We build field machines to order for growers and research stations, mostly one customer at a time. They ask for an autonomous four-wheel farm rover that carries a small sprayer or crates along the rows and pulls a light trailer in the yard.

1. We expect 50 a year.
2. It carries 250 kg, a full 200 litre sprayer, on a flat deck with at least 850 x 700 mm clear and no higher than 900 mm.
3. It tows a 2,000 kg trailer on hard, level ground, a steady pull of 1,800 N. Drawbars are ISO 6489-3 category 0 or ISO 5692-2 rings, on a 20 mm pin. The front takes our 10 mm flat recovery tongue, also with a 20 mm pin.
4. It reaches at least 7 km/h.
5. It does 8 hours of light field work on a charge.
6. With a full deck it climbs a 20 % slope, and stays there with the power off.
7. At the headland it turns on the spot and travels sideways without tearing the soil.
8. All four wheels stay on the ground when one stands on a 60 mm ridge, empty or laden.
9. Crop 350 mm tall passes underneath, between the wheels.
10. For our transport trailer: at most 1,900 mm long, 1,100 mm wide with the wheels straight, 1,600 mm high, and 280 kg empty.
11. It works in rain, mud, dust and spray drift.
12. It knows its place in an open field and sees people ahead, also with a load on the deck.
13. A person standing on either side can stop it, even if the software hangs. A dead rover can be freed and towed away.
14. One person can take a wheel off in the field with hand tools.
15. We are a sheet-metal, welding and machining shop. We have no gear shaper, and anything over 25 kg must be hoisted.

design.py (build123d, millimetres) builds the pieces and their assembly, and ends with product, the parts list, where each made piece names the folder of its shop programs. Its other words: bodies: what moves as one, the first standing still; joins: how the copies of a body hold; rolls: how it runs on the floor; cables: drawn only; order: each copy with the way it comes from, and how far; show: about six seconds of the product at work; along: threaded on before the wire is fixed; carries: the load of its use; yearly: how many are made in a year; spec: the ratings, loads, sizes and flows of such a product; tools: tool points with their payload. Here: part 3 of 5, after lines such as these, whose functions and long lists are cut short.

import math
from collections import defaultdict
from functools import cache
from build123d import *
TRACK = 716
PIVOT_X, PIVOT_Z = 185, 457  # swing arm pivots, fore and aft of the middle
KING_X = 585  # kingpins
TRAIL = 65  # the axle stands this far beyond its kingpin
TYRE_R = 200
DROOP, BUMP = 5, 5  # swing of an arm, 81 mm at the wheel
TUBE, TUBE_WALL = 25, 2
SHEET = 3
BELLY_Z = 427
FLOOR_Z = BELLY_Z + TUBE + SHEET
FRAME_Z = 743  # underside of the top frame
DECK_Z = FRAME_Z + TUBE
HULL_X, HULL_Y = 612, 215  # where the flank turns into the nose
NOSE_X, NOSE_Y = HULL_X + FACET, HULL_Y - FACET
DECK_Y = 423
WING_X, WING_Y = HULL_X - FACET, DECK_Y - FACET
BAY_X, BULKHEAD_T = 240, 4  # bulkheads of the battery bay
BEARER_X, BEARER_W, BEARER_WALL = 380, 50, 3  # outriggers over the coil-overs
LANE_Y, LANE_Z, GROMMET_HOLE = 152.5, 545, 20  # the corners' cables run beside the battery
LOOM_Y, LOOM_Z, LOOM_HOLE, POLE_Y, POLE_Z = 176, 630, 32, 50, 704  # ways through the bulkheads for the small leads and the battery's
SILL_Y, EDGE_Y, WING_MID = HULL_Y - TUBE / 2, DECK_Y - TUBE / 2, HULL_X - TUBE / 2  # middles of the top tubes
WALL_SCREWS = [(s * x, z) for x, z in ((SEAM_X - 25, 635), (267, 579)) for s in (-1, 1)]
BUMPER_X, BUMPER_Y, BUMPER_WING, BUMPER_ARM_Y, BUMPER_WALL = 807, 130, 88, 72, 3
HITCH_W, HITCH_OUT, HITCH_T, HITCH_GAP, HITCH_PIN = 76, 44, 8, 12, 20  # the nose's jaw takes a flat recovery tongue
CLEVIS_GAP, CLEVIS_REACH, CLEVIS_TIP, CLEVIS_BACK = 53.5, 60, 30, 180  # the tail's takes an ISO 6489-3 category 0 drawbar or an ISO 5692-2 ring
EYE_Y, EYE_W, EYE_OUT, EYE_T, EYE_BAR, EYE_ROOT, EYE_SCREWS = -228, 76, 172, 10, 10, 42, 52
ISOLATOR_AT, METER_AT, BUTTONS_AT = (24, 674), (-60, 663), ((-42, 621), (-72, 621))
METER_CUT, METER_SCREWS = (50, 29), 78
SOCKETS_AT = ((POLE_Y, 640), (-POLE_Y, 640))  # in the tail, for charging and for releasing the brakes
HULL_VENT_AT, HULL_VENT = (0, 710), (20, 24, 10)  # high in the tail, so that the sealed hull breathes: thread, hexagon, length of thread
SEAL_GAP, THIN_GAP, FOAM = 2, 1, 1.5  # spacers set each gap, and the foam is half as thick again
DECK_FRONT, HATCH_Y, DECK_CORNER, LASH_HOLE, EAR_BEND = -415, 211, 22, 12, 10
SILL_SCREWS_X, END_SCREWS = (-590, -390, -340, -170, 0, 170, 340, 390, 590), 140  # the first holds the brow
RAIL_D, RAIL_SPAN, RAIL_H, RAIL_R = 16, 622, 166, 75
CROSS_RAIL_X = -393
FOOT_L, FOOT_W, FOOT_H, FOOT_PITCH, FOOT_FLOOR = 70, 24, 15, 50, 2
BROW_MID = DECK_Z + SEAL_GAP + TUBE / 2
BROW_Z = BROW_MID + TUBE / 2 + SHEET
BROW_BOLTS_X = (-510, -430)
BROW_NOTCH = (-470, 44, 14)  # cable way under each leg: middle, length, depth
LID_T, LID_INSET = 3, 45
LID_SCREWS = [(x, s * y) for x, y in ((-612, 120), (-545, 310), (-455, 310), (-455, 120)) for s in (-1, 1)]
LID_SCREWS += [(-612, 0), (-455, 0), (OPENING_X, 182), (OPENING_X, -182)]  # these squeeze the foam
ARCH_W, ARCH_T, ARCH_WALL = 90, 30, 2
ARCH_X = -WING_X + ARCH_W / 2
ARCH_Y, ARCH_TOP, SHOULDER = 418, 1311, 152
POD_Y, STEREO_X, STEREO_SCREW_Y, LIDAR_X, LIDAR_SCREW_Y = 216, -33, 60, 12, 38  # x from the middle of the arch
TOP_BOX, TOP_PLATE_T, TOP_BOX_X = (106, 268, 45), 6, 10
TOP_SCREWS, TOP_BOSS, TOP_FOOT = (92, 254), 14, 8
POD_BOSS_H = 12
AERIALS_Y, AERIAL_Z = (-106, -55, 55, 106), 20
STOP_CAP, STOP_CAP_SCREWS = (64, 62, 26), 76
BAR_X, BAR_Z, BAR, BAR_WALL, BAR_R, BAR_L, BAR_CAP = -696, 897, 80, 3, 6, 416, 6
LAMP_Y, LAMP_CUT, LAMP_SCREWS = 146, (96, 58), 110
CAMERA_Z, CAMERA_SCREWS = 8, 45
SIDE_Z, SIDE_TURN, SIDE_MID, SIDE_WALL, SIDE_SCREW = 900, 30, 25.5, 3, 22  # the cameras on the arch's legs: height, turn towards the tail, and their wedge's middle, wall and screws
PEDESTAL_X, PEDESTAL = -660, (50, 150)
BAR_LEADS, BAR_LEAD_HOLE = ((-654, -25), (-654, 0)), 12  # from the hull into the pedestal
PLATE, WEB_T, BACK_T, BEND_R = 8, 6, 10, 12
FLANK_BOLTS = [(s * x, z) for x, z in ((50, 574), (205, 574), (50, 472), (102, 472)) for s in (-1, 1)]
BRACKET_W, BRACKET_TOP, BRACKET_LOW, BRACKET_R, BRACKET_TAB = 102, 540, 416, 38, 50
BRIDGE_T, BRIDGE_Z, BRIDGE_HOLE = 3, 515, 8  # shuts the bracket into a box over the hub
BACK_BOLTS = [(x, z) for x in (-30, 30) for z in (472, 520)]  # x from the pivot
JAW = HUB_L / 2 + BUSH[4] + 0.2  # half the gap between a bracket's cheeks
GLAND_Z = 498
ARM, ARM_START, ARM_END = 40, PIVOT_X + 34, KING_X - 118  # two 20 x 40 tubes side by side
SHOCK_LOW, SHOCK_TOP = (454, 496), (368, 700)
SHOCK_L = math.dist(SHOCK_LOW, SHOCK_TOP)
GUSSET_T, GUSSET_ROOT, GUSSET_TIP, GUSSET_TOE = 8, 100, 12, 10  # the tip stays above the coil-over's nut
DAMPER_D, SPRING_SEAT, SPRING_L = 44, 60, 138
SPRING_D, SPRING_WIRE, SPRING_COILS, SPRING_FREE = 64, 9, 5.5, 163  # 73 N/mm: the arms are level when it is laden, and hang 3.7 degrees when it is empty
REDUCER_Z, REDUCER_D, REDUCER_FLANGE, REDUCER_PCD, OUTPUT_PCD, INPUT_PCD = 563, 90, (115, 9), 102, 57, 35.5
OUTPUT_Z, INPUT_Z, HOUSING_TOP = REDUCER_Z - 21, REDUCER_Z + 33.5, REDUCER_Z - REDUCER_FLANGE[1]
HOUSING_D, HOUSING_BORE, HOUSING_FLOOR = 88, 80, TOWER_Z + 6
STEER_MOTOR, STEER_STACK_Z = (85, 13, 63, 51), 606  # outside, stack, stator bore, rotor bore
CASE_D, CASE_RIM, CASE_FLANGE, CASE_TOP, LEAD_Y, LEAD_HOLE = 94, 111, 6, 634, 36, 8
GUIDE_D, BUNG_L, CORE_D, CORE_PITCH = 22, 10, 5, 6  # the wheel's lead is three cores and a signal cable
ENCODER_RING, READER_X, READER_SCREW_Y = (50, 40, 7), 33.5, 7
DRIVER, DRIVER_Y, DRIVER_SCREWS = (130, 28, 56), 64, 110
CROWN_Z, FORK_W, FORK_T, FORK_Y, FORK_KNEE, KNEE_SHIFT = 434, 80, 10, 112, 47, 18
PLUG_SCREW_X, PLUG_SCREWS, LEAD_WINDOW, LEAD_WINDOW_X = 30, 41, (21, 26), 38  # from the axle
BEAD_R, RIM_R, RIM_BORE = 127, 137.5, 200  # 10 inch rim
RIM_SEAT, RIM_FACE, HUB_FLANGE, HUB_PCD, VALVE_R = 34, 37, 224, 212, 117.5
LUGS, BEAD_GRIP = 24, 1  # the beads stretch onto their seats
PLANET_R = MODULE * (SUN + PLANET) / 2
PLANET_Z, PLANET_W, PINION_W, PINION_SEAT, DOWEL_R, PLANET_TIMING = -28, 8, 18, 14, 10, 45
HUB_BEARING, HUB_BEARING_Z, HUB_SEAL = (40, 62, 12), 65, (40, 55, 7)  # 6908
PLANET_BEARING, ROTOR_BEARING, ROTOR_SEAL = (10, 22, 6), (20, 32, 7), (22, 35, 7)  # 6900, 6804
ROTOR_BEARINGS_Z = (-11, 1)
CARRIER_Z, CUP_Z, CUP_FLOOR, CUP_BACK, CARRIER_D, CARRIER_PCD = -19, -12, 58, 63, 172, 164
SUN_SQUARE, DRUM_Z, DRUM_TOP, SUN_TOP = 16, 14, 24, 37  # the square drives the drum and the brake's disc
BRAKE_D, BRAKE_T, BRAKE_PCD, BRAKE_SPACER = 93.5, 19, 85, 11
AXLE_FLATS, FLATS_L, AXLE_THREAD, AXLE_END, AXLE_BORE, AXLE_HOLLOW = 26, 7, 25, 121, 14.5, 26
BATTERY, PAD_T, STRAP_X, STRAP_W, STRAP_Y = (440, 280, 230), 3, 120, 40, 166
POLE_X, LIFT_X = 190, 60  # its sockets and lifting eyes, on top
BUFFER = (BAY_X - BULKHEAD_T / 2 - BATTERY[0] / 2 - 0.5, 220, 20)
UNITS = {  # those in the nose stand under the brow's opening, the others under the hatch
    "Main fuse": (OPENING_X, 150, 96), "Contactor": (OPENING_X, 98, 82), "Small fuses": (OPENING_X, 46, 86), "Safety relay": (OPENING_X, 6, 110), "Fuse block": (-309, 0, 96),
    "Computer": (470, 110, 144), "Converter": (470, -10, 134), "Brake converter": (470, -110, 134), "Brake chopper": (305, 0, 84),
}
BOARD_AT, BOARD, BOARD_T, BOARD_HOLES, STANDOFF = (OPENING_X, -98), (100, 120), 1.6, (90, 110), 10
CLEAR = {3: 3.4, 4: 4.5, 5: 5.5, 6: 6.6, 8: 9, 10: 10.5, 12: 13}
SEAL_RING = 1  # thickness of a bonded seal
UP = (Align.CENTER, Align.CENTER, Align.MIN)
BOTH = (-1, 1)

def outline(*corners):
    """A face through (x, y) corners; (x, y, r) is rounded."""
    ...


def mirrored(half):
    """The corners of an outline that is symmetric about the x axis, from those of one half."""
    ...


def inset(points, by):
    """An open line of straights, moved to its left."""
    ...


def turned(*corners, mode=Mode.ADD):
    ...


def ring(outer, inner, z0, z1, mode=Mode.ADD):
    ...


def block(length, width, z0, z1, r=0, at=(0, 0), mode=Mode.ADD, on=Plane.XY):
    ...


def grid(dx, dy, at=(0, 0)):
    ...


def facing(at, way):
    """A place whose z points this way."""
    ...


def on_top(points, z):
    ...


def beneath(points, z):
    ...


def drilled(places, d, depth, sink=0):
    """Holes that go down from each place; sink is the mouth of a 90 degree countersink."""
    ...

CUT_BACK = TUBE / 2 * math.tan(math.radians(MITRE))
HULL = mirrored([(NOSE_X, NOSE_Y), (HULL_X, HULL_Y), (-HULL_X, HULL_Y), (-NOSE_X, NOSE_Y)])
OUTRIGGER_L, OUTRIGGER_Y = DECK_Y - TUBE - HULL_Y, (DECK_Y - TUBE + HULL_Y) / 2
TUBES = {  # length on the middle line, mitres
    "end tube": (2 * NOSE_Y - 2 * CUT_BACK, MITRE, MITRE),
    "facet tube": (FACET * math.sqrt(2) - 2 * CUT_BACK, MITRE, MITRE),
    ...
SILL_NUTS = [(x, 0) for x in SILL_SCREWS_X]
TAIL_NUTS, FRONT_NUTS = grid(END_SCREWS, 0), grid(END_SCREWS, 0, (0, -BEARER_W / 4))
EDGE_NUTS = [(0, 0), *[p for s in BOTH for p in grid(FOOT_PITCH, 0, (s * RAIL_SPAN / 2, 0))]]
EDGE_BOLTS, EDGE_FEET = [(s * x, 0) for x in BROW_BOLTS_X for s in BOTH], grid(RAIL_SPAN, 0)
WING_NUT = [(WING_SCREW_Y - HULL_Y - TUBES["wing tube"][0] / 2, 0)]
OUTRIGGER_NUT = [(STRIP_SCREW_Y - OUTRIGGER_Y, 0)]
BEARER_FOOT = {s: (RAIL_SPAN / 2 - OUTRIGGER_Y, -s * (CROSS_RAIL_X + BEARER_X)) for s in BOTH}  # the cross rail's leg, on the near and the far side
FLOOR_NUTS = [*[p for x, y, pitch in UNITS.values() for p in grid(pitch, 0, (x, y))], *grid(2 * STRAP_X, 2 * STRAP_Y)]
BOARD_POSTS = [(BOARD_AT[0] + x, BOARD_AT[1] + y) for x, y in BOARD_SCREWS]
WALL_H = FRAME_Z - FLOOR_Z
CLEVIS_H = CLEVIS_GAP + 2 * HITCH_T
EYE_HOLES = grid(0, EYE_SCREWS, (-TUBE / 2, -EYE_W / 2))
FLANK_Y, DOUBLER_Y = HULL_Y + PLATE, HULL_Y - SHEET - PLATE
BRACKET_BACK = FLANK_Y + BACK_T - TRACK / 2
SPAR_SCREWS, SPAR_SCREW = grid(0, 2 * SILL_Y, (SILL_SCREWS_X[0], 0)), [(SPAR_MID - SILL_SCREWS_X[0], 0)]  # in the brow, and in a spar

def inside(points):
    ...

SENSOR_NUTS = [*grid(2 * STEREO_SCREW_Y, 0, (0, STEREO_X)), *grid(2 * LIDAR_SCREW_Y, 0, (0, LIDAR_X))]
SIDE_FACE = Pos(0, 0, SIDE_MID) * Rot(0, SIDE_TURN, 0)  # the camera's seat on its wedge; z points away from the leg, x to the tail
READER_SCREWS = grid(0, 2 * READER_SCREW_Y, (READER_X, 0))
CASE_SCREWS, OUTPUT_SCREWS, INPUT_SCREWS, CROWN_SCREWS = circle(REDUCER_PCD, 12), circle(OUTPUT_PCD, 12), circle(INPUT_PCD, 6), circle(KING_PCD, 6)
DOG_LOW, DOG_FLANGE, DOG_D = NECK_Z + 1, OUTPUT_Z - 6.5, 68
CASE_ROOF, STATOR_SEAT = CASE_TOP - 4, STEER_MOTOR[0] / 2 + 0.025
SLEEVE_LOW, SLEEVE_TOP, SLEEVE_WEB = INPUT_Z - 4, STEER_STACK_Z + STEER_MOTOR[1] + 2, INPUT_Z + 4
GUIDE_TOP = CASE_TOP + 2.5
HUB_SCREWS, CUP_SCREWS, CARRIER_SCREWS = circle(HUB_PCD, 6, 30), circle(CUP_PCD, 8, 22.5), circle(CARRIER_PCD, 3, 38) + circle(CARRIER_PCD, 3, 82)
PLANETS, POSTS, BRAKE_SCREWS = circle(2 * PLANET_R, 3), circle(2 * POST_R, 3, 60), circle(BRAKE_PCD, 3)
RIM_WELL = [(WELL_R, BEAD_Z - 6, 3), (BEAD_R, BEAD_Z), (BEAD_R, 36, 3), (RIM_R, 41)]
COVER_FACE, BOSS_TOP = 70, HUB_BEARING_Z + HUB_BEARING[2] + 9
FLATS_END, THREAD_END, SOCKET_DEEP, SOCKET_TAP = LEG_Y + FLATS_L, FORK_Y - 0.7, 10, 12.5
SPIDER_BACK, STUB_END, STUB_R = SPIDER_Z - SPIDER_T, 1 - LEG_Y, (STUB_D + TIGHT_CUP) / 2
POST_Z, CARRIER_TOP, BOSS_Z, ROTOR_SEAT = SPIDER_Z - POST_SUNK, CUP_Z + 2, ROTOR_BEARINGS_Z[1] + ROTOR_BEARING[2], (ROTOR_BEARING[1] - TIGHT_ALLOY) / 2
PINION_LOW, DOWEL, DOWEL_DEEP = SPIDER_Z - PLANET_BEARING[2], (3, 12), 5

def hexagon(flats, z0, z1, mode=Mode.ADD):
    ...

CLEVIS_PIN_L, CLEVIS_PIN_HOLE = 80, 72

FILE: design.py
@cache
def make_fork_grommet():
    high, wide = LEAD_WINDOW
    with BuildPart() as liner:
        block(high, wide, -FORK_T, 0, 3)
        block(high + 3, wide + 3, 0, 1.5, 4.5)
        block(high - 2.4, wide - 2.4, -FORK_T, 1.5, 1.8, mode=Mode.SUBTRACT)
    return liner.part


# ======== Bought units of a corner
@cache
def make_tyre():
    side = [(BEAD_R - BEAD_GRIP, 22), (BEAD_R - BEAD_GRIP, 36, 3), RIM_WELL[3], (RIM_R + 0.5, 41), (143, 48, 8), (163, 60, 30), (184, 55), (192, 43), (195, 18)]
    hollow = [(135, 22), (143, 40), (162, 52), (180, 49), (186, 40), (188, 16)]
    with BuildPart() as skin:  # what the lugs reach to
        turned(*mirrored([(TYRE_R, 20), (199, 41), (195, 54), (188, 59), (174, 59), (165, 55), (182, 52), (189, 41), (191, 17)]))
    with BuildPart() as lug:
        extrude(Plane.YZ.offset(160) * outline((-26, -7), (-11, -9), (2, 22), (14, 37), (14, 64), (-14, 64), (-13, 43), (-15, 24)), 45)
        add(skin.part, mode=Mode.INTERSECT)
    with BuildPart() as tyre:
        turned(*mirrored([*reversed(side), *hollow]))
        with PolarLocations(0, LUGS):
            add(lug.part)
        with PolarLocations(0, LUGS, 180 / LUGS):
            add(mirror(lug.part, Plane.XY, mode=Mode.PRIVATE))
    return tyre.part


@cache
def make_valve():
    with BuildPart() as valve:
        turned((1, -8), (3, -8), (3, 0), (4, 0), (4, 3), (3.5, 3), (3.5, 12), (4.2, 12), (4.2, 21), (0, 21), (0, 12), (1, 12))
    return valve.part


@cache
def make_stator(outside, stack, bore, rotor_bore):
    with BuildPart() as stator:
        ring(outside, bore, 0, stack)
        with PolarLocations(bore / 2, 18):
            Box(2.4, 1.2, stack, align=UP, mode=Mode.SUBTRACT)
    return stator.part


@cache
def make_windings(outside, stack, bore, rotor_bore):
    """Both end windings, with the Hall board on the upper one."""
    tall, out = (7.5, outside - 9) if outside > 100 else (5, outside - 4.5)
    with BuildPart() as windings:
        for z0, z1 in ((0, -tall), (stack, stack + tall)):
            turned((bore / 2 + 1.3, z0), (out / 2, z0), (out / 2, z1, 0.65 * tall), (bore / 2 + 1.3, z1))
        for z in (-tall, stack + tall):
            with Locations((0, 0, z)):
                with PolarLocations((out + bore) / 4, 18, 10):
                    Box(outside / 6, 1.2, tall, mode=Mode.SUBTRACT)
        ring(out - 6, bore + 1, stack + tall, stack + tall + 1.6)
    return windings.part


@cache
def make_magnet_ring(outside, stack, bore, rotor_bore):
    with BuildPart() as rotor:
        ring(bore - 1.2, rotor_bore, -2, stack + 2)
        with Locations((0, 0, -2)):
            with PolarLocations(bore / 2, 20):
                Box(6, 0.6, stack + 4, align=UP, mode=Mode.SUBTRACT)
    return rotor.part


BRAKE_Z, BRAKE_TAP = CUP_FLOOR - BRAKE_SPACER, 10.5
DISC_Z = SUN_TOP - 6


@cache
def make_brake_body():
    with BuildPart() as body:
        ring(BRAKE_D, 24, BRAKE_Z - BRAKE_T, BRAKE_Z)
        ring(BRAKE_PCD - 10, 0, DISC_Z - 0.2, DISC_Z + 4.2, Mode.SUBTRACT)
        drilled(on_top(BRAKE_SCREWS, BRAKE_Z), 4, BRAKE_TAP)
    return body.part


@cache
def make_brake_disc():
    with BuildPart() as disc:
        ring(BRAKE_PCD - 12, 0, DISC_Z, DISC_Z + 4)
        block(SUN_SQUARE + 0.1, SUN_SQUARE + 0.1, DISC_Z, DISC_Z + 4, 2, mode=Mode.SUBTRACT)
    return disc.part


ROLLERS = (82, 10, 16)  # the output's crossed rollers: outside, from, to


@cache
def make_reducer_body():
    """The flange seats on z = 0; the output looks up."""
    r, out, thick = REDUCER_D / 2, REDUCER_FLANGE[0] / 2, REDUCER_FLANGE[1]
    with BuildPart() as body:
        turned((17.95, -27.5), (r - 0.8, -27.5), (r, -26.7), (r, 0), (out, 0), (out, thick), (r, thick), (r, 19.2), (r - 0.8, 20), (38.45, 20), (38.45, 2), (17.95, 2))
        ring(ROLLERS[0] + 0.1, 0, ROLLERS[1] - 0.05, ROLLERS[2] + 0.05, Mode.SUBTRACT)
        drilled(on_top(CASE_SCREWS, thick), CLEAR[4], thick)
    return body.part


@cache
def make_reducer_output():
    with BuildPart() as output:
        ring(76, 35.9, 2.3, REDUCER_Z - OUTPUT_Z)
        ring(ROLLERS[0], 70, *ROLLERS[1:])
        drilled(on_top(OUTPUT_SCREWS, REDUCER_Z - OUTPUT_Z), 4, 6)
    return output.part


@cache
def make_reducer_input():
    with BuildPart() as shaft:
        ring(35, 29, -28, 22)
        ring(42, 29, REDUCER_Z - INPUT_Z, -27.9)
        drilled(beneath(INPUT_SCREWS, REDUCER_Z - INPUT_Z), 3, 4.5)
    return shaft.part


@cache
def make_encoder_reader():
    nose = ENCODER_RING[0] / 2 + 0.4
    with BuildPart() as reader:
        block(9, 2 * READER_SCREW_Y + 7, HOUSING_FLOOR, HOUSING_FLOOR + 3, 2, (READER_X, 0))
        block(9, 8, HOUSING_FLOOR, DOG_FLANGE - 1, 1, (READER_X, 0))
        block(READER_X - nose, 8, DOG_LOW + 1, DOG_FLANGE - 1, at=((READER_X + nose) / 2, 0))
        drilled(on_top(READER_SCREWS, HOUSING_FLOOR + 3), CLEAR[3], 3)
    return reader.part


@cache
def make_driver():
    """A servo driver on its edge, with fins on its +y face."""
    length, width, height = DRIVER
    with BuildPart() as driver:
        block(length, width, 0, height, 2)
        with Locations((0, width / 2, 8)):
            with GridLocations(10, 0, 9, 1):
                Box(5, 8, height, align=UP, mode=Mode.SUBTRACT)
        drilled(beneath(grid(DRIVER_SCREWS, 0), 0), 4, 9)
    return driver.part


SOCKET_TOP, PLUG_H, PLUG_MOUTH = AXLE_END + 12, 16, 18


@cache
def make_wheel_socket():
    """Screws into the axle's end, and goes with the wheel."""
    with BuildPart() as socket:
        turned((0, AXLE_END - SOCKET_DEEP), (8, AXLE_END - SOCKET_DEEP), (8, AXLE_END), (11, AXLE_END), (11, SOCKET_TOP), (8.5, SOCKET_TOP), (8, SOCKET_TOP - 0.5), (8, SOCKET_TOP - 8), (0, SOCKET_TOP - 8))
    return socket.part


@cache
def make_wheel_plug():
    with BuildPart() as plug:
        block(PLUG_MOUTH + 12, 24, SOCKET_TOP, SOCKET_TOP + PLUG_H, 3, (PLUG_MOUTH / 2 - 6, 0))
        ring(16.04, 0, SOCKET_TOP - 7.5, SOCKET_TOP)
    return plug.part


def damper_eye(z):
    with Locations(Pos(0, 0, z) * Rot(0, 90, 0)):
        Cylinder(13, 18)
        Cylinder(8, ARM - 0.3)
        Cylinder(5.05, ARM, mode=Mode.SUBTRACT)


def shock_length(swing):
    a, x, z = math.radians(swing), SHOCK_LOW[0] - PIVOT_X, SHOCK_LOW[1] - PIVOT_Z
    return math.dist((PIVOT_X + x * math.cos(a) - z * math.sin(a), PIVOT_Z + x * math.sin(a) + z * math.cos(a)), SHOCK_TOP)


STROKE = (shock_length(BUMP) - SHOCK_L, shock_length(-DROOP) - SHOCK_L)
PISTON_Z, DAMPER_TOP = 85, 125


@cache
def make_damper_body():
    with BuildPart() as body:
        turned((0, 8), (8.5, 8), (8.5, 17), (DAMPER_D / 2, 27), (DAMPER_D / 2, DAMPER_TOP - 2), (DAMPER_D / 2 - 2, DAMPER_TOP), (0, DAMPER_TOP))
        ring(36, 0, PISTON_Z + STROKE[0], PISTON_Z + 12 + STROKE[1], Mode.SUBTRACT)
        ring(12.1, 0, PISTON_Z, DAMPER_TOP, Mode.SUBTRACT)
        damper_eye(0)
    return body.part


@cache
def make_damper_rod():
    """With its piston, bump rubber and the spring's upper seat."""
    seat = SPRING_SEAT + SPRING_L
    with BuildPart() as rod:
        turned((0, PISTON_Z), (17.95, PISTON_Z), (17.95, PISTON_Z + 12), (6, PISTON_Z + 12), (6, DAMPER_TOP - STROKE[0]), (12, DAMPER_TOP - STROKE[0]), (17, seat - 6), (22.5, seat - 6), (22.5, seat),
               (SPRING_D / 2, seat), (SPRING_D / 2, seat + 4), (8.5, seat + 8), (8.5, SHOCK_L - 8), (0, SHOCK_L - 8))
        damper_eye(SHOCK_L)
    return rod.part


# ======== Bought units of the hull and arch
def footed(length, width, height, pitch, r=3):
    """A case on a 3 mm foot that two M5 screws hold."""
    block(pitch + 14, min(width, 40), 0, 3, 3)
    block(length, width, 0, height, r)
    drilled(on_top(grid(pitch, 0), 3), CLEAR[5], 3)


def finned(length, width, top, deep):
    with Locations((0, 0, top - deep)):
        with GridLocations(0, 10, 1, int(width / 10) - 1):
            Box(length, 5, deep, align=UP, mode=Mode.SUBTRACT)


def studs(points, z, d=12, high=8):
    with Locations(*on_top(points, z)):
        Cylinder(d / 2, high, align=UP)


BATTERY_TOP = FLOOR_Z + PAD_T + BATTERY[2]
POLES, LIFT_EYES = [*grid(0, 2 * POLE_Y, (-POLE_X, 0)), (POLE_X, POLE_Y)], grid(2 * LIFT_X, 0)  # minus, plus, charging port


@cache
def make_battery():
    with BuildPart() as battery:
        block(*BATTERY[:2], 0, BATTERY[2], 8)
        studs(POLES, BATTERY[2], 26, 4)
        drilled(on_top(POLES, BATTERY[2] + 4), 12, 16)
        drilled(on_top(LIFT_EYES, BATTERY[2]), 8, 15)
    return battery.part


@cache
def make_battery_plug():
    """An elbow whose lead leaves along +x."""
    with BuildPart() as plug:
        block(32, 22, 0, 24, 5, (2, 0))
        ring(12.04, 0, -15, 0)
    return plug.part


@cache
def make_computer():
    with BuildPart() as unit:
        footed(128, 130, 55, UNITS["Computer"][2])
        finned(128, 90, 55, 10)
    return unit.part


@cache
def make_converter(name):
    with BuildPart() as unit:
        footed(118, 64, 36, UNITS[name][2])
        finned(118, 64, 36, 8)
    return unit.part


@cache
def make_brake_chopper():
    with BuildPart() as unit:
        footed(68, 160, 50, UNITS["Brake chopper"][2])
        finned(68, 100, 50, 14)
    return unit.part


@cache
def make_contactor():
    with BuildPart() as unit:
        footed(66, 58, 62, UNITS["Contactor"][2], 26)
        studs(grid(34, 0), 62)
    return unit.part


@cache
def make_main_fuse():
    with BuildPart() as unit:
        footed(80, 36, 28, UNITS["Main fuse"][2])
        studs(grid(60, 0), 28)
    return unit.part


@cache
def make_small_fuses():
    with BuildPart() as unit:
        footed(70, 36, 36, UNITS["Small fuses"][2])
    return unit.part


@cache
def make_safety_relay():
    with BuildPart() as unit:
        footed(94, 30, 100, UNITS["Safety relay"][2])
    return unit.part


@cache
def make_fuse_block():
    with BuildPart() as unit:
        footed(80, 140, 56, UNITS["Fuse block"][2], 6)
        studs(grid(0, 80), 56)
        for at in [*grid(44, 24), (0, 0)]:
            block(18, 8, 56, 62, at=at)
    return unit.part


@cache
def make_isolator():
    """The panel's back lies on z = -3."""
    with BuildPart() as body:
        turned((0, -45), (24, -45), (24, -SHEET), (11, -SHEET), (11, 14), (4.97, 14), (4.97, 0), (0, 0))
        studs(grid(28, 0), -53)
    return body.part


@cache
def make_lockout_plate():
    """Lies under the isolator's nut; its lug takes a padlock."""
    with BuildPart() as plate:
        block(22, 36, 0, 1.5, at=(0, -18))
        ring(32, 0, 0, 1.5)
        block(16, 1.5, 0, 18, at=(0, -35.25))
        drilled([Pos(0, 0, 1.5)], 22.3, 1.5)
        drilled([facing((0, -36, 11), (0, -1, 0))], 7, 1.5)
    return plate.part


@cache
def make_isolator_key():
    with BuildPart() as key:
        ring(10, 0, 0, 16)
        turned((0, 14.5), (10, 14.5), (10, 30), (7, 34), (7, 46), (0, 46))
        block(10, 26, 18, 40, 2, (0, -8))
    return key.part


@cache
def make_isolator_cap():
    with BuildPart() as cap:
        turned((0, 46), (6.9, 46), (6.9, 41), (9, 41), (14, 46), (14, 52), (11, 55), (0, 55))
    return cap.part


@cache
def make_meter():
    with BuildPart() as meter:
        block(*METER_CUT, -SHEET, 0.5, 1)
        block(METER_SCREWS + 10, 36, -22, -SHEET, 3)
        drilled(on_top(grid(METER_SCREWS, 0), -SHEET), 3, 8)
    return meter.part


@cache
def make_push_button():
    with BuildPart() as button:
        turned((0, 1.2), (6, 1.2), (6, 2), (8.2, 2), (9, 1.2), (9, 0), (8, 0), (8, -15), (7, -15), (7, -26), (0, -26))
    return button.part


@cache
def make_tail_socket():
    with BuildPart() as socket:
        turned((0, 4), (8, 4), (8, 14), (12, 14), (12, 3), (15, 3), (15, 0), (11, 0), (11, -22), (0, -22))
    return socket.part


@cache
def make_hull_vent():
    d, flats, length = HULL_VENT
    with BuildPart() as vent:
        hexagon(flats, 0, 4)
        turned((0, -length), (d / 2, -length), (d / 2, 4), (flats / 2 - 1, 4), (flats / 2 - 1, 11, 2), (0, 11))
        drilled(beneath([(0, 0)], -length), d - 6, length + 4)  # up to the membrane under the cap
    return vent.part


@cache
def make_stop_body():
    with BuildPart() as body:
        turned((0, -13), (11, -13), (11, 0), (14.75, 0), (14.75, 9), (9.15, 9), (9.15, 3), (0, 3))
    return body.part


@cache
def make_stop_head():
    with BuildPart() as head:
        turned((0, 8), (9, 8), (9, 15), (18, 15, 1.5), (18, 29, 6), (0, 29))
    return head.part


@cache
def make_stop_contacts():
    with BuildPart() as contacts:
        block(29.5, 29.5, -19, -13, 2)
        block(38, 20, -47, -19)
    return contacts.part


@cache
def make_antenna():
    with BuildPart() as pod:
        turned((2, -POD_BOSS_H), (6, -POD_BOSS_H), (6, 0), (21, 0), (24, 2), (24, 22, 6), (0, 22), (0, 0), (2, 0))
    return pod.part


@cache
def make_aerial():
    """An elbow on an M6 bulkhead thread along -x."""
    with BuildPart() as aerial:
        with Locations(Rot(0, 90, 0)):
            Cylinder(4.5, 20, align=UP)
            Cylinder(3, 10, align=(Align.CENTER, Align.CENTER, Align.MAX))
        with Locations((15, 0, 0)):
            Cylinder(3.5, 14, align=UP)
            Cylinder(1, 64, align=UP)
    return aerial.part


@cache
def make_module(length, width, height):
    with BuildPart() as module:
        block(length, width, 0, height, 3)
    return module.part


STEREO, STEREO_AHEAD, LIDAR_H = (36, 292, 24), -6, 58


@cache
def make_stereo_camera():
    """Hangs from z = 0; origin between its screws."""
    with BuildPart() as camera:
        block(*STEREO[:2], -STEREO[2], 0, 5, (STEREO_AHEAD + 4, 0))
        fillet(camera.faces().sort_by(Axis.Z)[0].edges(), 4)
        for s in BOTH:
            block(26, 8, -22, -19, 3.5, (s * 94, -9), Mode.SUBTRACT, Plane.YZ)
        drilled(beneath(grid(0, 2 * STEREO_SCREW_Y), -STEREO[2]), CLEAR[5], STEREO[2])
        drilled(beneath(grid(0, 2 * STEREO_SCREW_Y), -STEREO[2]), 9.5, 6)
    return camera.part


@cache
def make_lens(length, width, thick, r):
    with BuildPart() as lens:
        block(length, width, 0, thick, r)
    return lens.part


@cache
def make_lidar():
    with BuildPart() as lidar:
        block(54, 58, -LIDAR_H, 0, 12)
        fillet(lidar.faces().sort_by(Axis.Z)[0].edges(), 5)
        block(18, 2 * LIDAR_SCREW_Y + 14, -4, 0, 6)
        drilled(on_top(grid(0, 2 * LIDAR_SCREW_Y), 0), CLEAR[5], 4)
    return lidar.part


@cache
def make_lidar_dome():
    with BuildPart() as dome:
        turned((0, -LIDAR_H), (23, -LIDAR_H), (23, -LIDAR_H - 30, 21), (0, -LIDAR_H - 30))
    return dome.part


@cache
def make_lamp():
    """Its flange seats on z = 0, and it shines along -z."""
    with BuildPart() as lamp:
        block(*LAMP_CUT, 4 - BAR, 0, 6)
        block(LAMP_SCREWS + 10, 70, 0, 3, 8)
        block(LAMP_CUT[0], 70, 3, 38, 16)
        chamfer(lamp.faces().sort_by(Axis.Z)[-1].edges(), 8)
        with Locations((0, 0, 14)):
            with GridLocations(12, 0, 6, 1):
                Box(5, 80, 30, align=UP, mode=Mode.SUBTRACT)
        drilled(on_top(grid(LAMP_SCREWS, 0), 3), 4, 3)
    return lamp.part


@cache
def make_depth_camera():
    with BuildPart() as camera:
        block(90, 28, 0, 16, 13)
        block(83, 21, 14, 16, 10, mode=Mode.SUBTRACT)
        drilled(beneath(grid(CAMERA_SCREWS, 0), 0), 3, 7)
    return camera.part


@cache
def make_vent_plug():
    with BuildPart() as plug:
        turned((0, 2), (3, 2), (4, 1), (4, 0), (2.7, 0), (2.7, -4), (2.3, -5), (1, -5), (1, 1), (0, 1))
    return plug.part


# ======== Where the pieces stand, in the order in which they are fitted
PLACES, BODIES, JOINS = defaultdict(list), defaultdict(list, hull=[]), []
X, Y, Z = Vector(1, 0, 0), Vector(0, 1, 0), Vector(0, 0, 1)
OVER = Rot(180, 0, 0)


def frame(at, x, z):
    return Plane(origin=at, x_dir=x, z_dir=z).location


def point(place, *at):
    return [round(v, 3) + 0.0 for v in (place * Pos(*at)).position]


def heading(way):
    return [round(v, 4) + 0.0 for v in Vector(way).normalized()]


def up(place):
    return Plane(place).z_dir


class Bench:
    """Takes copies one after another, as a fitter does, and keeps the steps."""

    def __init__(self, name, body="hull", at=Location()):
        self.name, self.body, self.at, self.steps = name, body, at, []

    def note(self, name, place, body=None):
        PLACES[name].append(self.at * place)
        copy = f"{name}-{len(PLACES[name])}"
        BODIES[body or self.body].append(copy)
        return copy

    def step(self, copies, way, travel):
        way = heading(Vector(way).transform(Plane(self.at).reverse_transform, is_direction=True))
        self.steps.append({"put": copies, "from": way, "travel": travel} if self.steps else {"put": copies})

    def put(self, name, place, way=None, travel=60, body=None, **joins):
        """One copy, from along its own z unless a way is given; joins are kind=copy or kind=[copies]."""
        copy = self.note(name, place, body)
        self.step([copy], up(place) if way is None else way, travel)
        for kind, others in joins.items():
            JOINS.extend([copy, other, kind] for other in ([others] if isinstance(others, str) else others))
        return copy

    def each(self, name, places, travel=40, way=None, **joins):
        """Copies that don't touch each other: one step for each way."""
        ways = defaultdict(list)
        for place in places:
            ways[tuple(heading(up(place) if way is None else way))].append(self.note(name, place))
        for along, copies in ways.items():
            self.step(copies, along, travel)
            JOINS.extend([copy, other, kind] for copy in copies for kind, other in joins.items())
        return [copy for copies in ways.values() for copy in copies]

    def unit(self, place, way, travel, *parts):
        """The parts of one bought unit, as (name, body) or (name, body, place on the unit)."""
        copies = [self.note(name, place * (on[0] if on else Location()), body) for name, body, *on in parts]
        self.step(copies, way, travel)
        return copies

    def take(self, group, way, travel):
        self.steps.append({"group": group.name, "steps": group.steps})
        way = heading(Vector(way).transform(Plane(self.at).reverse_transform, is_direction=True))
        self.steps.append({"put": ["@" + group.name], "from": way, "travel": travel})

    def bolt(self, screw, nut, places, grip, travel, nut_travel=25):
        self.each(screw, places, travel)
        self.each(nut, [p * Pos(0, 0, -grip) * OVER for p in places], nut_travel)

    def seal(self, size, places):
        """Bonded seals for screws that go through the hull; gives the places of the screws."""
        self.each(f"Bonded seal {size}", places, 15)
        return [p * Pos(0, 0, SEAL_RING) for p in places]

    def route(self, *moves):
        """The last copy came round something, by these moves from its place outward."""
        self.steps[-1] = {"put": self.steps[-1]["put"], "path": [list(move) for move in moves]}


def laid(a, b, z, inside=1):
    """A tube whose middle line runs from a to b; its short side lies to the left, or to the right if inside is -1."""
    return frame(((a[0] + b[0]) / 2, (a[1] + b[1]) / 2, z), (b[0] - a[0], b[1] - a[1], 0), (0, 0, inside))


def on(place, points, z):
    return [place * p for p in on_top(points, z)]


RING_LINE = inset([HULL[-1], *HULL, HULL[0]], TUBE / 2)[1:-1]
WING_LINE = inset([(HULL_X, HULL_Y), (HULL_X, WING_Y), (WING_X, DECK_Y), (0, DECK_Y)], TUBE / 2)

CLEVIS_X, CLEVIS_Z = NOSE_X + HITCH_T + CLEVIS_REACH, BELLY_Z - HITCH_T
CORNERS = {"front near": (-1, -1), "front far": (-1, 1), "rear near": (1, -1), "rear far": (1, 1)}


def tube_ring(bench, long_tube, tail_tube, z, onto):
    names = [name for end in ("End tube", tail_tube) for name in ("Facet tube", long_tube, "Facet tube", end)]
    ring_tubes = []
    for k, name in enumerate(names):
        neighbours = ring_tubes[-1:] + ring_tubes[:k == 7]
        ring_tubes.append(bench.put(name, laid(RING_LINE[k], RING_LINE[(k + 1) % 8], z), weld=neighbours + onto[k]))
    return ring_tubes


def weld_hull(bench):
    low = tube_ring(bench, "Keel tube", "End tube", BELLY_Z + TUBE / 2, [[]] * 8)
    floor = bench.put("Floor", Pos(0, 0, FLOOR_Z - SHEET), weld=low)
    bulkheads = {x: bench.put("Bulkhead", frame((x - BULKHEAD_T / 2, 0, FLOOR_Z + WALL_H / 2), Z, X), Z, 300, weld=floor) for x in (-SHOCK_TOP[0], -BAY_X, BAY_X, SHOCK_TOP[0])}
    walls = {s: bench.put("Side wall", frame((0, s * HULL_Y, FLOOR_Z), X * s, Y * -s), Y * s, weld=[floor, *bulkheads.values()]) for s in BOTH}
    for s in BOTH:
        bench.put("Wall doubler", frame((0, s * (HULL_Y - SHEET), FLOOR_Z), X * s, Y * -s), Z, 300, weld=[floor, walls[s], bulkheads[-BAY_X], bulkheads[BAY_X]])
    nose = bench.put("Nose panel", Pos(-NOSE_X, 0, FLOOR_Z), Z, 300, weld=[floor, *walls.values()])
    tail = bench.put("Tail panel", Pos(NOSE_X, 0, FLOOR_Z) * Rot(0, 0, 180), Z, 300, weld=[floor, *walls.values()])
    z = FRAME_Z + TUBE / 2
    top = tube_ring(bench, "Sill tube", "Tail tube", z, [[tail], [tail, walls[1], nose], [nose], [nose], [nose], [nose, walls[-1], tail], [tail], [tail]])
    sills, wings = {1: top[1], -1: top[5]}, {}
    front = bench.put("Front cross tube", frame((DECK_FRONT, 0, z), Y, Z), weld=list(sills.values()))
    nutted = [(front, FRONT_NUTS), (top[7], TAIL_NUTS)]
    for x in (-BAY_X, BAY_X):
        bench.put("Cross tube", frame((x, 0, z), Y, Z), weld=[*sills.values(), bulkheads[x]])
    for sy in BOTH:
        edge = Pos(0, sy * EDGE_Y, z) * Rot(0, 0, 90 + 90 * sy)
        facets = []
        for sx in BOTH:
            a, b, c = [(sx * x, sy * y) for x, y in WING_LINE[:3]]
            wings[sx, sy] = bench.put("Eye bar" if sx > sy else "Wing tube", laid(a, b, z, sx * sy), Z, weld=sills[sy])
            facets.append(bench.put("Facet tube", laid(b, c, z, sx * sy), Z, weld=wings[sx, sy]))
        edge = bench.put("Edge tube", edge, weld=facets)
        bench.each("Edge sleeve", [Pos(x, sy * EDGE_Y, FRAME_Z + TUBE_WALL) for x in BROW_BOLTS_X], weld=edge)
        bench.each("Rail sleeve", [Pos(x, sy * EDGE_Y, FRAME_Z + TUBE_WALL) for x, _ in EDGE_FEET], weld=edge)
        outrigger = bench.put("Outrigger", frame((0, sy * OUTRIGGER_Y, z), Y * sy, Z), weld=[sills[sy], edge])
        for sx in BOTH:
            bearer = bench.put("Bearer" if sx > 0 else "Far bearer" if sy > 0 else "Near bearer", frame((sx * BEARER_X, sy * OUTRIGGER_Y, z), Y * sy, Z), weld=[sills[sy], edge])
            ears = [bench.put("Shock ear", frame((sx * SHOCK_TOP[0], sy * TRACK / 2 + s * ARM / 2, SHOCK_TOP[1]), X * -s, Y * s), -Z, weld=bearer) for s in (-sy, sy)]
            bench.put("Gusset", frame((sx * SHOCK_TOP[0] - sy * GUSSET_T / 2, sy * HULL_Y, FRAME_Z), Y * sy, X * sy), -Z, 100, weld=[walls[sy], bearer, ears[0]])
            if sx < 0:
                bench.put("Bearer sleeve", Pos(CROSS_RAIL_X, sy * RAIL_SPAN / 2, FRAME_Z + BEARER_WALL), weld=bearer)
                nutted.append((bearer, grid(FOOT_PITCH, 0, BEARER_FOOT[sy])))
        nutted += [(sills[sy], SILL_NUTS), (edge, EDGE_NUTS), (outrigger, OUTRIGGER_NUT)]
    z, x = BELLY_Z + TUBE / 2, TUBE / 2 - BUMPER_X
    arms = [bench.put("Bumper arm", Pos(-NOSE_X - TUBES["bumper arm"][0] / 2, s * BUMPER_ARM_Y, z), -X, weld=low[3]) for s in BOTH]
    bar = bench.put("Bumper bar", frame((x, 0, z), -Y, Z), -X, weld=arms)
    for s in BOTH:
        knee, run = (x, s * (BUMPER_Y - CUT_BACK)), TUBES["bumper wing"][0] / math.sqrt(2)
        bench.put("Bumper wing", laid((knee[0] + run, knee[1] + s * run), knee, z, s), -Z, weld=bar)
    bench.put("Upper jaw", Pos(-BUMPER_X, 0, BELLY_Z + HITCH_GAP), -X, weld=bar)
    bench.put("Lower jaw", Pos(-BUMPER_X, 0, BELLY_Z - HITCH_T), -Z, weld=bar)
    back = bench.put("Clevis back", frame((NOSE_X, 0, CLEVIS_Z + CLEVIS_H / 2), Y, X), weld=[low[7], floor, tail])
    jaws = bench.each("Clevis jaw", [Pos(CLEVIS_X, 0, CLEVIS_Z + z) for z in (0, CLEVIS_H - HITCH_T)], way=X, weld=back)
    for tube, points in [*nutted, (wings[1, 1], WING_NUT)]:
        name, number = tube.split("-")
        bench.each("Rivet nut", [Pos(*point(p)) for p in on(PLACES[name][int(number) - 1], points, TUBE / 2)], 20, crimp=tube)
    bench.each("Rivet nut", on_top(FLOOR_NUTS, FLOOR_Z), 20, crimp=floor)
    bench.each("Standoff", on_top(BOARD_POSTS, FLOOR_Z - SHEET), 45, -Z, press=floor)
    ways = [*[(-BAY_X, s * LANE_Y, z) for s in BOTH for z in (GLAND_Z, LANE_Z)], (-BAY_X, -POLE_Y, POLE_Z), *[(x, POLE_Y, POLE_Z) for x in bulkheads]]
    bench.each("Bulkhead grommet", [facing((x + BULKHEAD_T / 2, y, z), X) for x, y, z in ways], 20)
    bench.each("Loom grommet", [facing((x + BULKHEAD_T / 2, s * LOOM_Y, LOOM_Z), X) for x in bulkheads for s in BOTH], 20)
    fixings = [facing((x, s * HULL_Y, z), Y * s) for x, z in WALL_SCREWS for s in BOTH]
    bench.bolt("Button screw M6x12", "Lock nut M6", bench.seal("M6", fixings), SEAL_RING + SHEET, 20)
    eye = Pos(HULL_X, EYE_Y, FRAME_Z - EYE_T)
    bench.put("Lashing eye", eye, -Z)
    bench.each("Button screw M8x20", [eye * p for p in beneath(EYE_HOLES, 0)])
    pin = Pos(CLEVIS_X, 0, CLEVIS_Z + CLEVIS_H) * Rot(0, 0, -90)
    bench.put("R-clip", pin * Pos(0, 0, 0.45 - CLEVIS_PIN_HOLE), Y, 60, clamp=bench.put("Clevis pin", pin, travel=90, rests=jaws[1]))
    return floor, walls


def fit_flank(hull, sy, wall):
    hull.put("Flank plate", frame((0, sy * HULL_Y, PIVOT_Z), X * -sy, Y * sy), glue=wall)  # bedded in sealant
    bolts = hull.seal("M8", [facing((x, sy * FLANK_Y, z), Y * sy) for x, z in FLANK_BOLTS])
    hull.bolt("Button screw M8x30", "Lock nut M8", bolts, SEAL_RING + FLANK_Y - DOUBLER_Y, 35)
    down_the_hatch = [(0, -sy * 60, 0), (0, 0, 350)]
    for corner, (sx, side) in CORNERS.items():
        if side == sy:
            bench = Bench(f"{corner} bracket", at=Pos(sx * PIVOT_X, sy * TRACK / 2, PIVOT_Z) * Rot(0, 0, 90 - 90 * sy))
            back = bench.put("Bracket back", frame((0, BRACKET_BACK, 0), X, -Y))
            bracket = bench.put("Bracket", Location(), Y, weld=back)
            bridge = bench.put("Web bridge", Pos(0, 0, BRIDGE_Z - PIVOT_Z), -Z, 130, weld=bracket)
            cheek = bench.put("Inner cheek", frame((0, -JAW, 0), X, -Y), -Z, 130, weld=[bracket, bridge])
            for s in BOTH:
                bench.put("Bracket web", frame((s * (BRACKET_W - WEB_T) / 2 - WEB_T / 2, 0, 0), Y, X), X * s, weld=[back, bracket, cheek, bridge])
            bench.put("Cheek grommet", facing((0, -JAW, GLAND_Z - PIVOT_Z), Y), travel=20)
            hull.take(bench, Y * sy, 80)
            inside_wall = lambda x, z: facing((sx * PIVOT_X + x, sy * DOUBLER_Y, z), Y * -sy)
            hull.each("Button screw M8x30", hull.seal("M8", [inside_wall(*at) for at in BACK_BOLTS]))
            hull.route(*down_the_hatch)
            hull.put("Gland", inside_wall(0, GLAND_Z))
            hull.route(*down_the_hatch)


BOARD_Z = FLOOR_Z - SHEET + STANDOFF
ISOLATOR, METER, *BUTTONS = [frame((-NOSE_X, y, z), -Y, -X) for y, z in (ISOLATOR_AT, METER_AT, *BUTTONS_AT)]
SOCKETS = [facing((NOSE_X, *at), X) for at in SOCKETS_AT]


def fit_electrics(bench, floor):
    for name, (x, y, pitch) in UNITS.items():
        bench.put(name, Pos(x, y, FLOOR_Z), travel=330)
        bench.each("Cap screw M5x16", on_top(grid(pitch, 0, (x, y)), FLOOR_Z + 3), 110)
    bench.put("Control board", Pos(*BOARD_AT, BOARD_Z), travel=330)
    bench.each("Cap screw M3x8", on_top(BOARD_POSTS, BOARD_Z + BOARD_T))
    isolator = bench.put("Isolator", ISOLATOR, X, 60)
    bench.put("Lock-out plate", ISOLATOR)
    bench.put("Panel nut M22", ISOLATOR * Pos(0, 0, 1.5))
    key = bench.put("Isolator key", ISOLATOR, press=isolator)
    bench.put("Isolator cap", ISOLATOR, press=key)
    bench.put("Battery meter", METER, X, 30)
    bench.each("Button screw M3x10", on(METER, grid(METER_SCREWS, 0), 0))
    bench.each("Push button", BUTTONS)
    bench.each("Panel nut M16", [b * Pos(0, 0, -SHEET) * OVER for b in BUTTONS])
    for name, socket in zip(("Charge socket", "Release socket"), SOCKETS):
        bench.put(name, socket)
        bench.put("Panel nut M22", socket * Pos(0, 0, -SHEET) * OVER)
    vent = facing((NOSE_X, *HULL_VENT_AT), X)
    bench.put("Hull vent", vent)
    bench.put("Panel nut M20", vent * Pos(0, 0, -SHEET) * OVER)
    bench.each("Battery pad", on_top(grid(2 * STRAP_X, 0), FLOOR_Z), 330, glue=floor)
    bench.each("Battery buffer", on_top(grid(2 * BAY_X - BULKHEAD_T - BUFFER[0], 0), FLOOR_Z), 60, glue=floor)
    pack = Bench("battery")
    battery = pack.put("Battery", Pos(0, 0, FLOOR_Z + PAD_T))
    pack.each("Eye bolt", on_top(LIFT_EYES, BATTERY_TOP), 20)
    bench.take(pack, Z, 330)
    bench.each("Battery strap", on_top(grid(2 * STRAP_X, 0), FLOOR_Z), 330)
    bench.each("Cap screw M5x16", on_top(grid(2 * STRAP_X, 2 * STRAP_Y), FLOOR_Z + SHEET), 20)
    bench.each("Battery plug", [Pos(x, y, BATTERY_TOP + 4) * Rot(0, 0, 180 * (x < 0)) for x, y in POLES], 20, press=battery)


ARCH_LINE = inset([(ARCH_Y, BROW_Z), (ARCH_Y, ARCH_TOP - SHOULDER), (ARCH_Y - SHOULDER, ARCH_TOP), (SHOULDER - ARCH_Y, ARCH_TOP)], ARCH_T / 2)[:3]
CAMERA_BAR = frame((BAR_X, 0, BAR_Z), Y, Z)
TOP = Pos(ARCH_X + TOP_BOX_X, 0, ARCH_TOP + TOP_PLATE_T)
MODULES = {"Satellite receiver": (-8, -80, (60, 70, 16)), "Modem": (-8, 80, (60, 70, 16)), "Hub and radio": (39, 0, (18, 70, 36))}  # x, y, size
STOPS = {}


def arch_tube(a, b, s):
    """A tube of the arch on the side s, from a to b as (y, z)."""
    return frame((ARCH_X, s * (a[0] + b[0]) / 2, (a[1] + b[1]) / 2), (0, s * (b[0] - a[0]), b[1] - a[1]), X * s)


def fit_brow(hull):
    bench, z = Bench("brow"), BROW_MID
    end = bench.put("Brow end tube", laid(RING_LINE[3], RING_LINE[4], z))
    under, sides = [end], []
    for s in BOTH:
        nose, neck = [(x, s * y) for x, y in (RING_LINE[3], RING_LINE[2])]
        a, b, c = [(-x, s * y) for x, y in WING_LINE[:3]]
        facet = bench.put("Brow facet tube", laid(neck, nose, z, s), Z, weld=end)
        spar = bench.put("Brow spar", laid((DECK_FRONT - TUBE, neck[1]), neck, z, s), Z, weld=facet)
        bench.put("Spar sleeve", Pos(SILL_SCREWS_X[0], s * SILL_Y, DECK_Z), weld=spar)
        wing = bench.put("Brow wing tube", laid(a, b, z, -s), Z, weld=spar)
        tip = bench.put("Brow facet tube", laid(b, c, z, -s), Z, weld=wing)
        sides += [spar, bench.put("Brow block", laid((DECK_FRONT, c[1]), c, z, s), Z, weld=tip)]
        under += [facet, wing, tip]
    beam = bench.put("Brow beam", frame((DECK_FRONT - TUBE / 2, 0, z), Y, Z), weld=sides)
    plate = bench.put("Brow plate", Pos(0, 0, BROW_Z - SHEET), weld=[*under, *sides, beam])
    post = bench.put("Pedestal", frame((PEDESTAL_X, 0, BROW_Z + TUBES["pedestal"][0] / 2), Z, Y), Z, weld=plate)
    saddle = bench.put("Pedestal plate", Pos(PEDESTAL_X, 0, BAR_Z - BAR / 2 - SHEET), weld=post)
    bar = bench.put("Camera bar", CAMERA_BAR, weld=saddle)
    shoulders = {}
    for s in BOTH:
        leg = bench.put("Arch leg", arch_tube(*ARCH_LINE[:2], s), Z, weld=plate)
        shoulders[s] = bench.put("Arch shoulder", arch_tube(*ARCH_LINE[1:], s), Z, weld=leg)
        STOPS[s] = arch_tube(*ARCH_LINE[1:], s) * frame((0, -ARCH_T / 2, 0), X, -Y)
    lintel = arch_tube(ARCH_LINE[2], (-ARCH_LINE[2][0], ARCH_LINE[2][1]), 1)
    beam = bench.put("Arch beam", lintel, Z, weld=list(shoulders.values()))
    shelf = bench.put("Top plate", TOP * Pos(0, 0, -TOP_PLATE_T), weld=beam)
    pods = on_top(grid(0, 2 * POD_Y, (ARCH_X, 0)), ARCH_TOP)
    bench.each("Antenna boss", pods, weld=beam)

    bench.each("Rivet nut", [lintel * p for p in inside(SENSOR_NUTS)], 20, crimp=beam)
    for s, name, spar in zip(BOTH, ("Spar grommet", "Twin grommet"), sides[::2]):
        bench.put(name, frame((BROW_NOTCH[0], s * (HULL_Y - TUBE), z), X, Y * -s), travel=35, press=spar)
    bench.each("Brow grommet", beneath(BAR_LEADS, BROW_Z - SHEET), 20, press=plate)
    bench.put("Lid gasket", Pos(0, 0, BROW_Z), travel=20)
    bench.each("Lid washer", on_top(LID_SCREWS, BROW_Z), 20)
    bench.put("Brow lid", Pos(0, 0, BROW_Z + THIN_GAP))
    bench.route((0, 0, 10), (240, 0, 0))
    bench.each("Tapping screw 3.5x13", bench.seal("3.5", on_top(LID_SCREWS, BROW_Z + THIN_GAP + LID_T)), 20)
    camera = CAMERA_BAR * frame((0, BAR / 2, CAMERA_Z), X, Y)
    JOINS.append([*bench.unit(camera, -X, 40, ("Depth camera", None), ("Depth camera window", None, Pos(0, 0, 14))), "glue"])
    bench.each("Cap screw M3x8", [p * OVER for p in on(camera, grid(CAMERA_SCREWS, 0), -BAR_WALL)], 100)
    for s in BOTH:
        lamp = CAMERA_BAR * frame((s * LAMP_Y, -BAR / 2, 0), X, -Y)
        JOINS.append([*bench.unit(lamp, X, 100, ("Lamp", None), ("Lamp lens", None, Pos(0, 0, 1 - BAR))), "glue"])
        bench.each("Tapping screw 3.5x9.5", on(lamp, grid(LAMP_SCREWS, 0), 3), 50)
        bench.put("Bar cap", CAMERA_BAR * frame((s * BAR_L / 2, 0, 0), Y, X * s), glue=bar)
        stop, cap = STOPS[s], STOPS[s] * Pos(0, 0, -ARCH_T) * OVER
        bench.unit(stop, up(stop), 40, ("Stop button", None), ("Stop button head", None))
        bench.put("Panel nut M22", stop * Pos(0, 0, -ARCH_WALL) * OVER)
        bench.put("Stop button contacts", stop, up(cap))
        bench.put("Stop cap", cap, travel=40)
        bench.each("Tapping screw 3.5x9.5", on(cap, grid(STOP_CAP_SCREWS, 0), 3), 30)
        watch = Bench("near side camera" if s < 0 else "far side camera", at=frame((ARCH_X, s * ARCH_Y, SIDE_Z), X, Y * s))
        watch.put("Camera wedge", Location())
        JOINS.append([*watch.unit(SIDE_FACE, up(SIDE_FACE), 40, ("Depth camera", None), ("Depth camera window", None, Pos(0, 0, 14))), "glue"])
        watch.each("Cap screw M3x8", [p * OVER for p in on(SIDE_FACE, grid(CAMERA_SCREWS, 0), -SIDE_WALL)])
        watch.route((-5, -8.66 * s, 0), (0, -60 * s, 0))  # out of the wedge's open back
        bench.take(watch, Y * s, 60)
        bench.each("Tapping screw 3.5x9.5", on(watch.at, grid(0, 2 * SIDE_SCREW), SIDE_WALL), 30)
    bench.each("Antenna", [pod * Pos(0, 0, POD_BOSS_H) for pod in pods])
    stereo, lidar = [Pos(ARCH_X + x, 0, ARCH_TOP - ARCH_T) for x in (STEREO_X, LIDAR_X)]
    bench.unit(stereo, -Z, 60, ("Stereo camera", None), *[("Stereo window", None, frame((-19, s * 94, -9), Y, -X)) for s in BOTH])
    bench.each("Cap screw M5x30", [stereo * p for p in beneath(grid(0, 2 * STEREO_SCREW_Y), 6 - STEREO[2])])
    JOINS.append([*bench.unit(lidar, -Z, 60, ("Lidar", None), ("Lidar dome", None)), "glue"])
    bench.each("Cap screw M5x16", [lidar * p for p in beneath(grid(0, 2 * LIDAR_SCREW_Y), -4)], 90)
    for name, (x, y, _) in MODULES.items():
        bench.put(name, TOP * Pos(x, y, 0), glue=shelf)  # on adhesive pads
    bench.put("Box gasket", TOP)
    box = Bench("top box", at=TOP)
    box.put("Top box", Location())
    box.each("Aerial", [Pos(TOP_BOX[0] / 2, y, AERIAL_Z) for y in AERIALS_Y], 30, X)
    box.each("Panel nut M6", [facing((TOP_BOX[0] / 2 - 3, y, AERIAL_Z), -X) for y in AERIALS_Y], 20)
    box.put("Vent plug", facing((20 - TOP_BOX[0] / 2, -TOP_BOX[1] / 2, 12), -Y), press="Top box-1")
    bench.take(box, Z, 60)
    bench.each("Cap screw M4x45", on(TOP, grid(*TOP_SCREWS), TOP_BOX[2] - 5.5), 60)
    hull.put("Brow gasket", Pos(0, 0, DECK_Z))
    hull.take(bench, Z, 100)
    hull.each("Cap screw M8x45", beneath([(x, s * EDGE_Y) for x in BROW_BOLTS_X for s in BOTH], FRAME_Z), 60)
    hull.each("Button screw M5x45", hull.seal("M5", on_top(SPAR_SCREWS, BROW_Z)), 50)


def ball_bearing(bench, size, place, way, inner, outer, travel=40):
    return bench.unit(place, way, travel, (f"Bearing {size} inner ring", inner), (f"Bearing {size} outer ring", outer))


def wheel_place(sx, sy):
    return frame((sx * (KING_X + TRAIL), sy * TRACK / 2, TYRE_R), Z, Y * -sy)


def build_wheel(corner, sx, sy):
    """The geared hub motor in its rim. Gives the bench and the copies that drive and mesh."""
    at, fork, wheel, rotor = wheel_place(sx, sy), f"{corner} fork", f"{corner} wheel", f"{corner} wheel rotor"
    wall = Bench(f"{corner} carrier", fork, at)
    carrier = wall.put("Carrier", Location())
    for z, way in zip(ROTOR_BEARINGS_Z, (-Z, Z)):
        JOINS.append([ball_bearing(wall, 6804, Pos(0, 0, z), way, rotor, fork)[1], carrier, "press"])
    wall.put("Rotor seal", Pos(0, 0, CARRIER_Z + ROTOR_SEAL[2]) * OVER, -Z, press=carrier)
    wall.body = rotor
    sun = wall.put("Sun shaft", Location(), -Z, 90)
    wall.put("Rotor circlip", Pos(0, 0, BOSS_Z), travel=40)
    drum = wall.put("Rotor drum", Location(), glue=sun)
    magnets = wall.put("Wheel rotor", Location(), glue=drum)

    bench = Bench(f"{corner} motor wheel", fork, at)
    axle = bench.put("Axle", Location())
    cup = bench.put("Stator cup", Location(), travel=140, glue=axle)  # the can is closed with flange sealant
    bench.each("Sunk screw M5x10", on_top(CUP_SCREWS, CUP_BACK), 70)
    bench.each("Brake spacer", beneath(BRAKE_SCREWS, CUP_FLOOR), 80)
    bench.unit(Location(), -Z, 80, ("Brake", fork), ("Brake disc", rotor))
    bench.each("Sunk screw M4x25", on_top(BRAKE_SCREWS, CUP_BACK), 70)
    stator, _ = bench.unit(Location(), -Z, 80, ("Wheel stator", None), ("Wheel windings", None))
    JOINS.extend([[stator, cup, "glue"], [carrier, cup, "glue"]])
    socket = bench.put("Wheel socket", Location(), travel=30)
    bench.take(wall, -Z, 80)
    bench.each("Cap screw M4x16", beneath(CARRIER_SCREWS, CARRIER_Z))
    planets, pinions = [], []
    for k in range(len(PLANETS)):
        body = f"{corner} planet {k + 1}"
        gear = Bench(body, body, at * Rot(0, 0, 120 * k) * Pos(PLANET_R, 0, 0) * Rot(0, 0, PLANET_TIMING))
        pinions.append(gear.put("Planet pinion", Location()))
        planets.append(gear.put("Planet", Pos(0, 0, PLANET_Z), travel=30, press=pinions[-1]))
        gear.put("Spring pin", Pos(DOWEL_R, 0, PLANET_Z - DOWEL_DEEP), travel=20, press=planets[-1])
        for z, way in ((CARRIER_Z, Z), (PINION_LOW, -Z)):
            JOINS.append([ball_bearing(gear, 6900, Pos(0, 0, z), way, None, fork, 20)[0], pinions[-1], "press"])
        bench.take(gear, -Z, 60)

    tyred = Bench(f"{corner} rim", wheel, at)
    rim = tyred.put("Rim", Location())
    tyre = tyred.put("Tyre", Rot(90 - 90 * sy, 0, 0), Z, 120, press=rim)  # levered over the flange by way of the well, and seated by its air
    tyred.put("Valve", Pos(VALVE_R, 0, RIM_FACE))
    ring_gear = tyred.put("Ring gear", Location(), -Z, glue=rim)  # ring and covers are bedded in flange sealant, which parts for service
    bench.take(tyred, -Z, 180)
    stub = Bench(f"{corner} carrier plate", fork, at)
    stub.put("Axle sleeve", Location(), -Z, press=stub.put("Carrier plate", Location()))
    bench.take(stub, -Z, 60)
    bench.each("Cap screw M6x20", beneath(POSTS, SPIDER_BACK), 60)
    for side, flip, bed in (("inner", Location(), rim), ("outer", OVER, ring_gear)):
        lid = Bench(f"{corner} {side} hub cover", wheel, at * flip)
        cover = lid.put("Hub cover", Location(), glue=bed)
        JOINS.append([ball_bearing(lid, 6908, Pos(0, 0, HUB_BEARING_Z), -Z, fork, wheel, 60)[1], cover, "press"])
        lid.put("Hub seal", Pos(0, 0, BOSS_TOP) * OVER, Z, press=cover)
        bench.take(lid, up(flip), 90)
        bench.body = wheel
        bench.each("Cap screw M5x20", on(flip, HUB_SCREWS, RIM_SEAT + 6), 70)
    return bench, {"tyre": tyre, "sun": sun, "ring": ring_gear, "planets": planets, "pinions": pinions, "socket": socket, "wheel motor": [stator, magnets]}


def arm_place(sx, sy):
    return Pos(0, sy * TRACK / 2, 0) * Rot(0, 0, 90 - 90 * sx)


def head_place(sx, sy):
    return arm_place(sx, sy) * Pos(KING_X, 0, 0)


SHOCK = frame((SHOCK_LOW[0], 0, SHOCK_LOW[1]), Y, (SHOCK_TOP[0] - SHOCK_LOW[0], 0, SHOCK_TOP[1] - SHOCK_LOW[1]))  # on the arm


TO_CORNER = Rot(0, 0, -135)  # the wheel's lead goes down in this corner of the cover


def build_steering_drive(corner, sx, sy, housing):
    """Housing, reducer and motor case are bedded in flange sealant; with the lip seal and the bungs they shut the kingpin's bearings in."""
    arm, fork, rotor = f"{corner} arm", f"{corner} fork", f"{corner} steering rotor"
    gears = Bench(f"{corner} reducer", rotor, head_place(sx, sy))
    reducer, output, wave = gears.unit(Pos(0, 0, REDUCER_Z) * OVER, Z, 0, ("Reducer", arm), ("Reducer output", fork), ("Reducer input", rotor))
    sleeve = gears.put("Rotor sleeve", Location())
    gears.each("Cap screw M3x8", on_top(INPUT_SCREWS, SLEEVE_WEB))
    magnets = gears.put("Steering rotor", Pos(0, 0, STEER_STACK_Z), glue=sleeve)
    gears.body = fork
    dog = gears.put("Drive dog", Location(), -Z)
    gears.each("Sunk screw M4x12", beneath(OUTPUT_SCREWS, DOG_FLANGE))
    gears.put("Encoder ring", Pos(0, 0, DOG_FLANGE) * OVER, glue=dog)
    bench = Bench(f"{corner} steering drive", arm, head_place(sx, sy))
    case = bench.put("Motor case", Location())
    bench.put("Motor grommet", Pos(0, LEAD_Y, CASE_ROOF), travel=20, press=case)
    stator, _ = bench.unit(Pos(0, 0, STEER_STACK_Z), -Z, 70, ("Steering stator", None), ("Steering windings", None))
    JOINS.extend([[stator, case, "glue"], [reducer, case, "glue"], [reducer, housing, "glue"]])
    bench.take(gears, -Z, 70)
    guide = bench.put("Cable guide", Location(), travel=100, glue=case)
    bench.put("Kingpin bung", Pos(0, 0, GUIDE_TOP - 1 - BUNG_L) * TO_CORNER, travel=20, press=guide)
    return bench, {"steering motor": [stator, magnets], "reducer": [wave, output]}
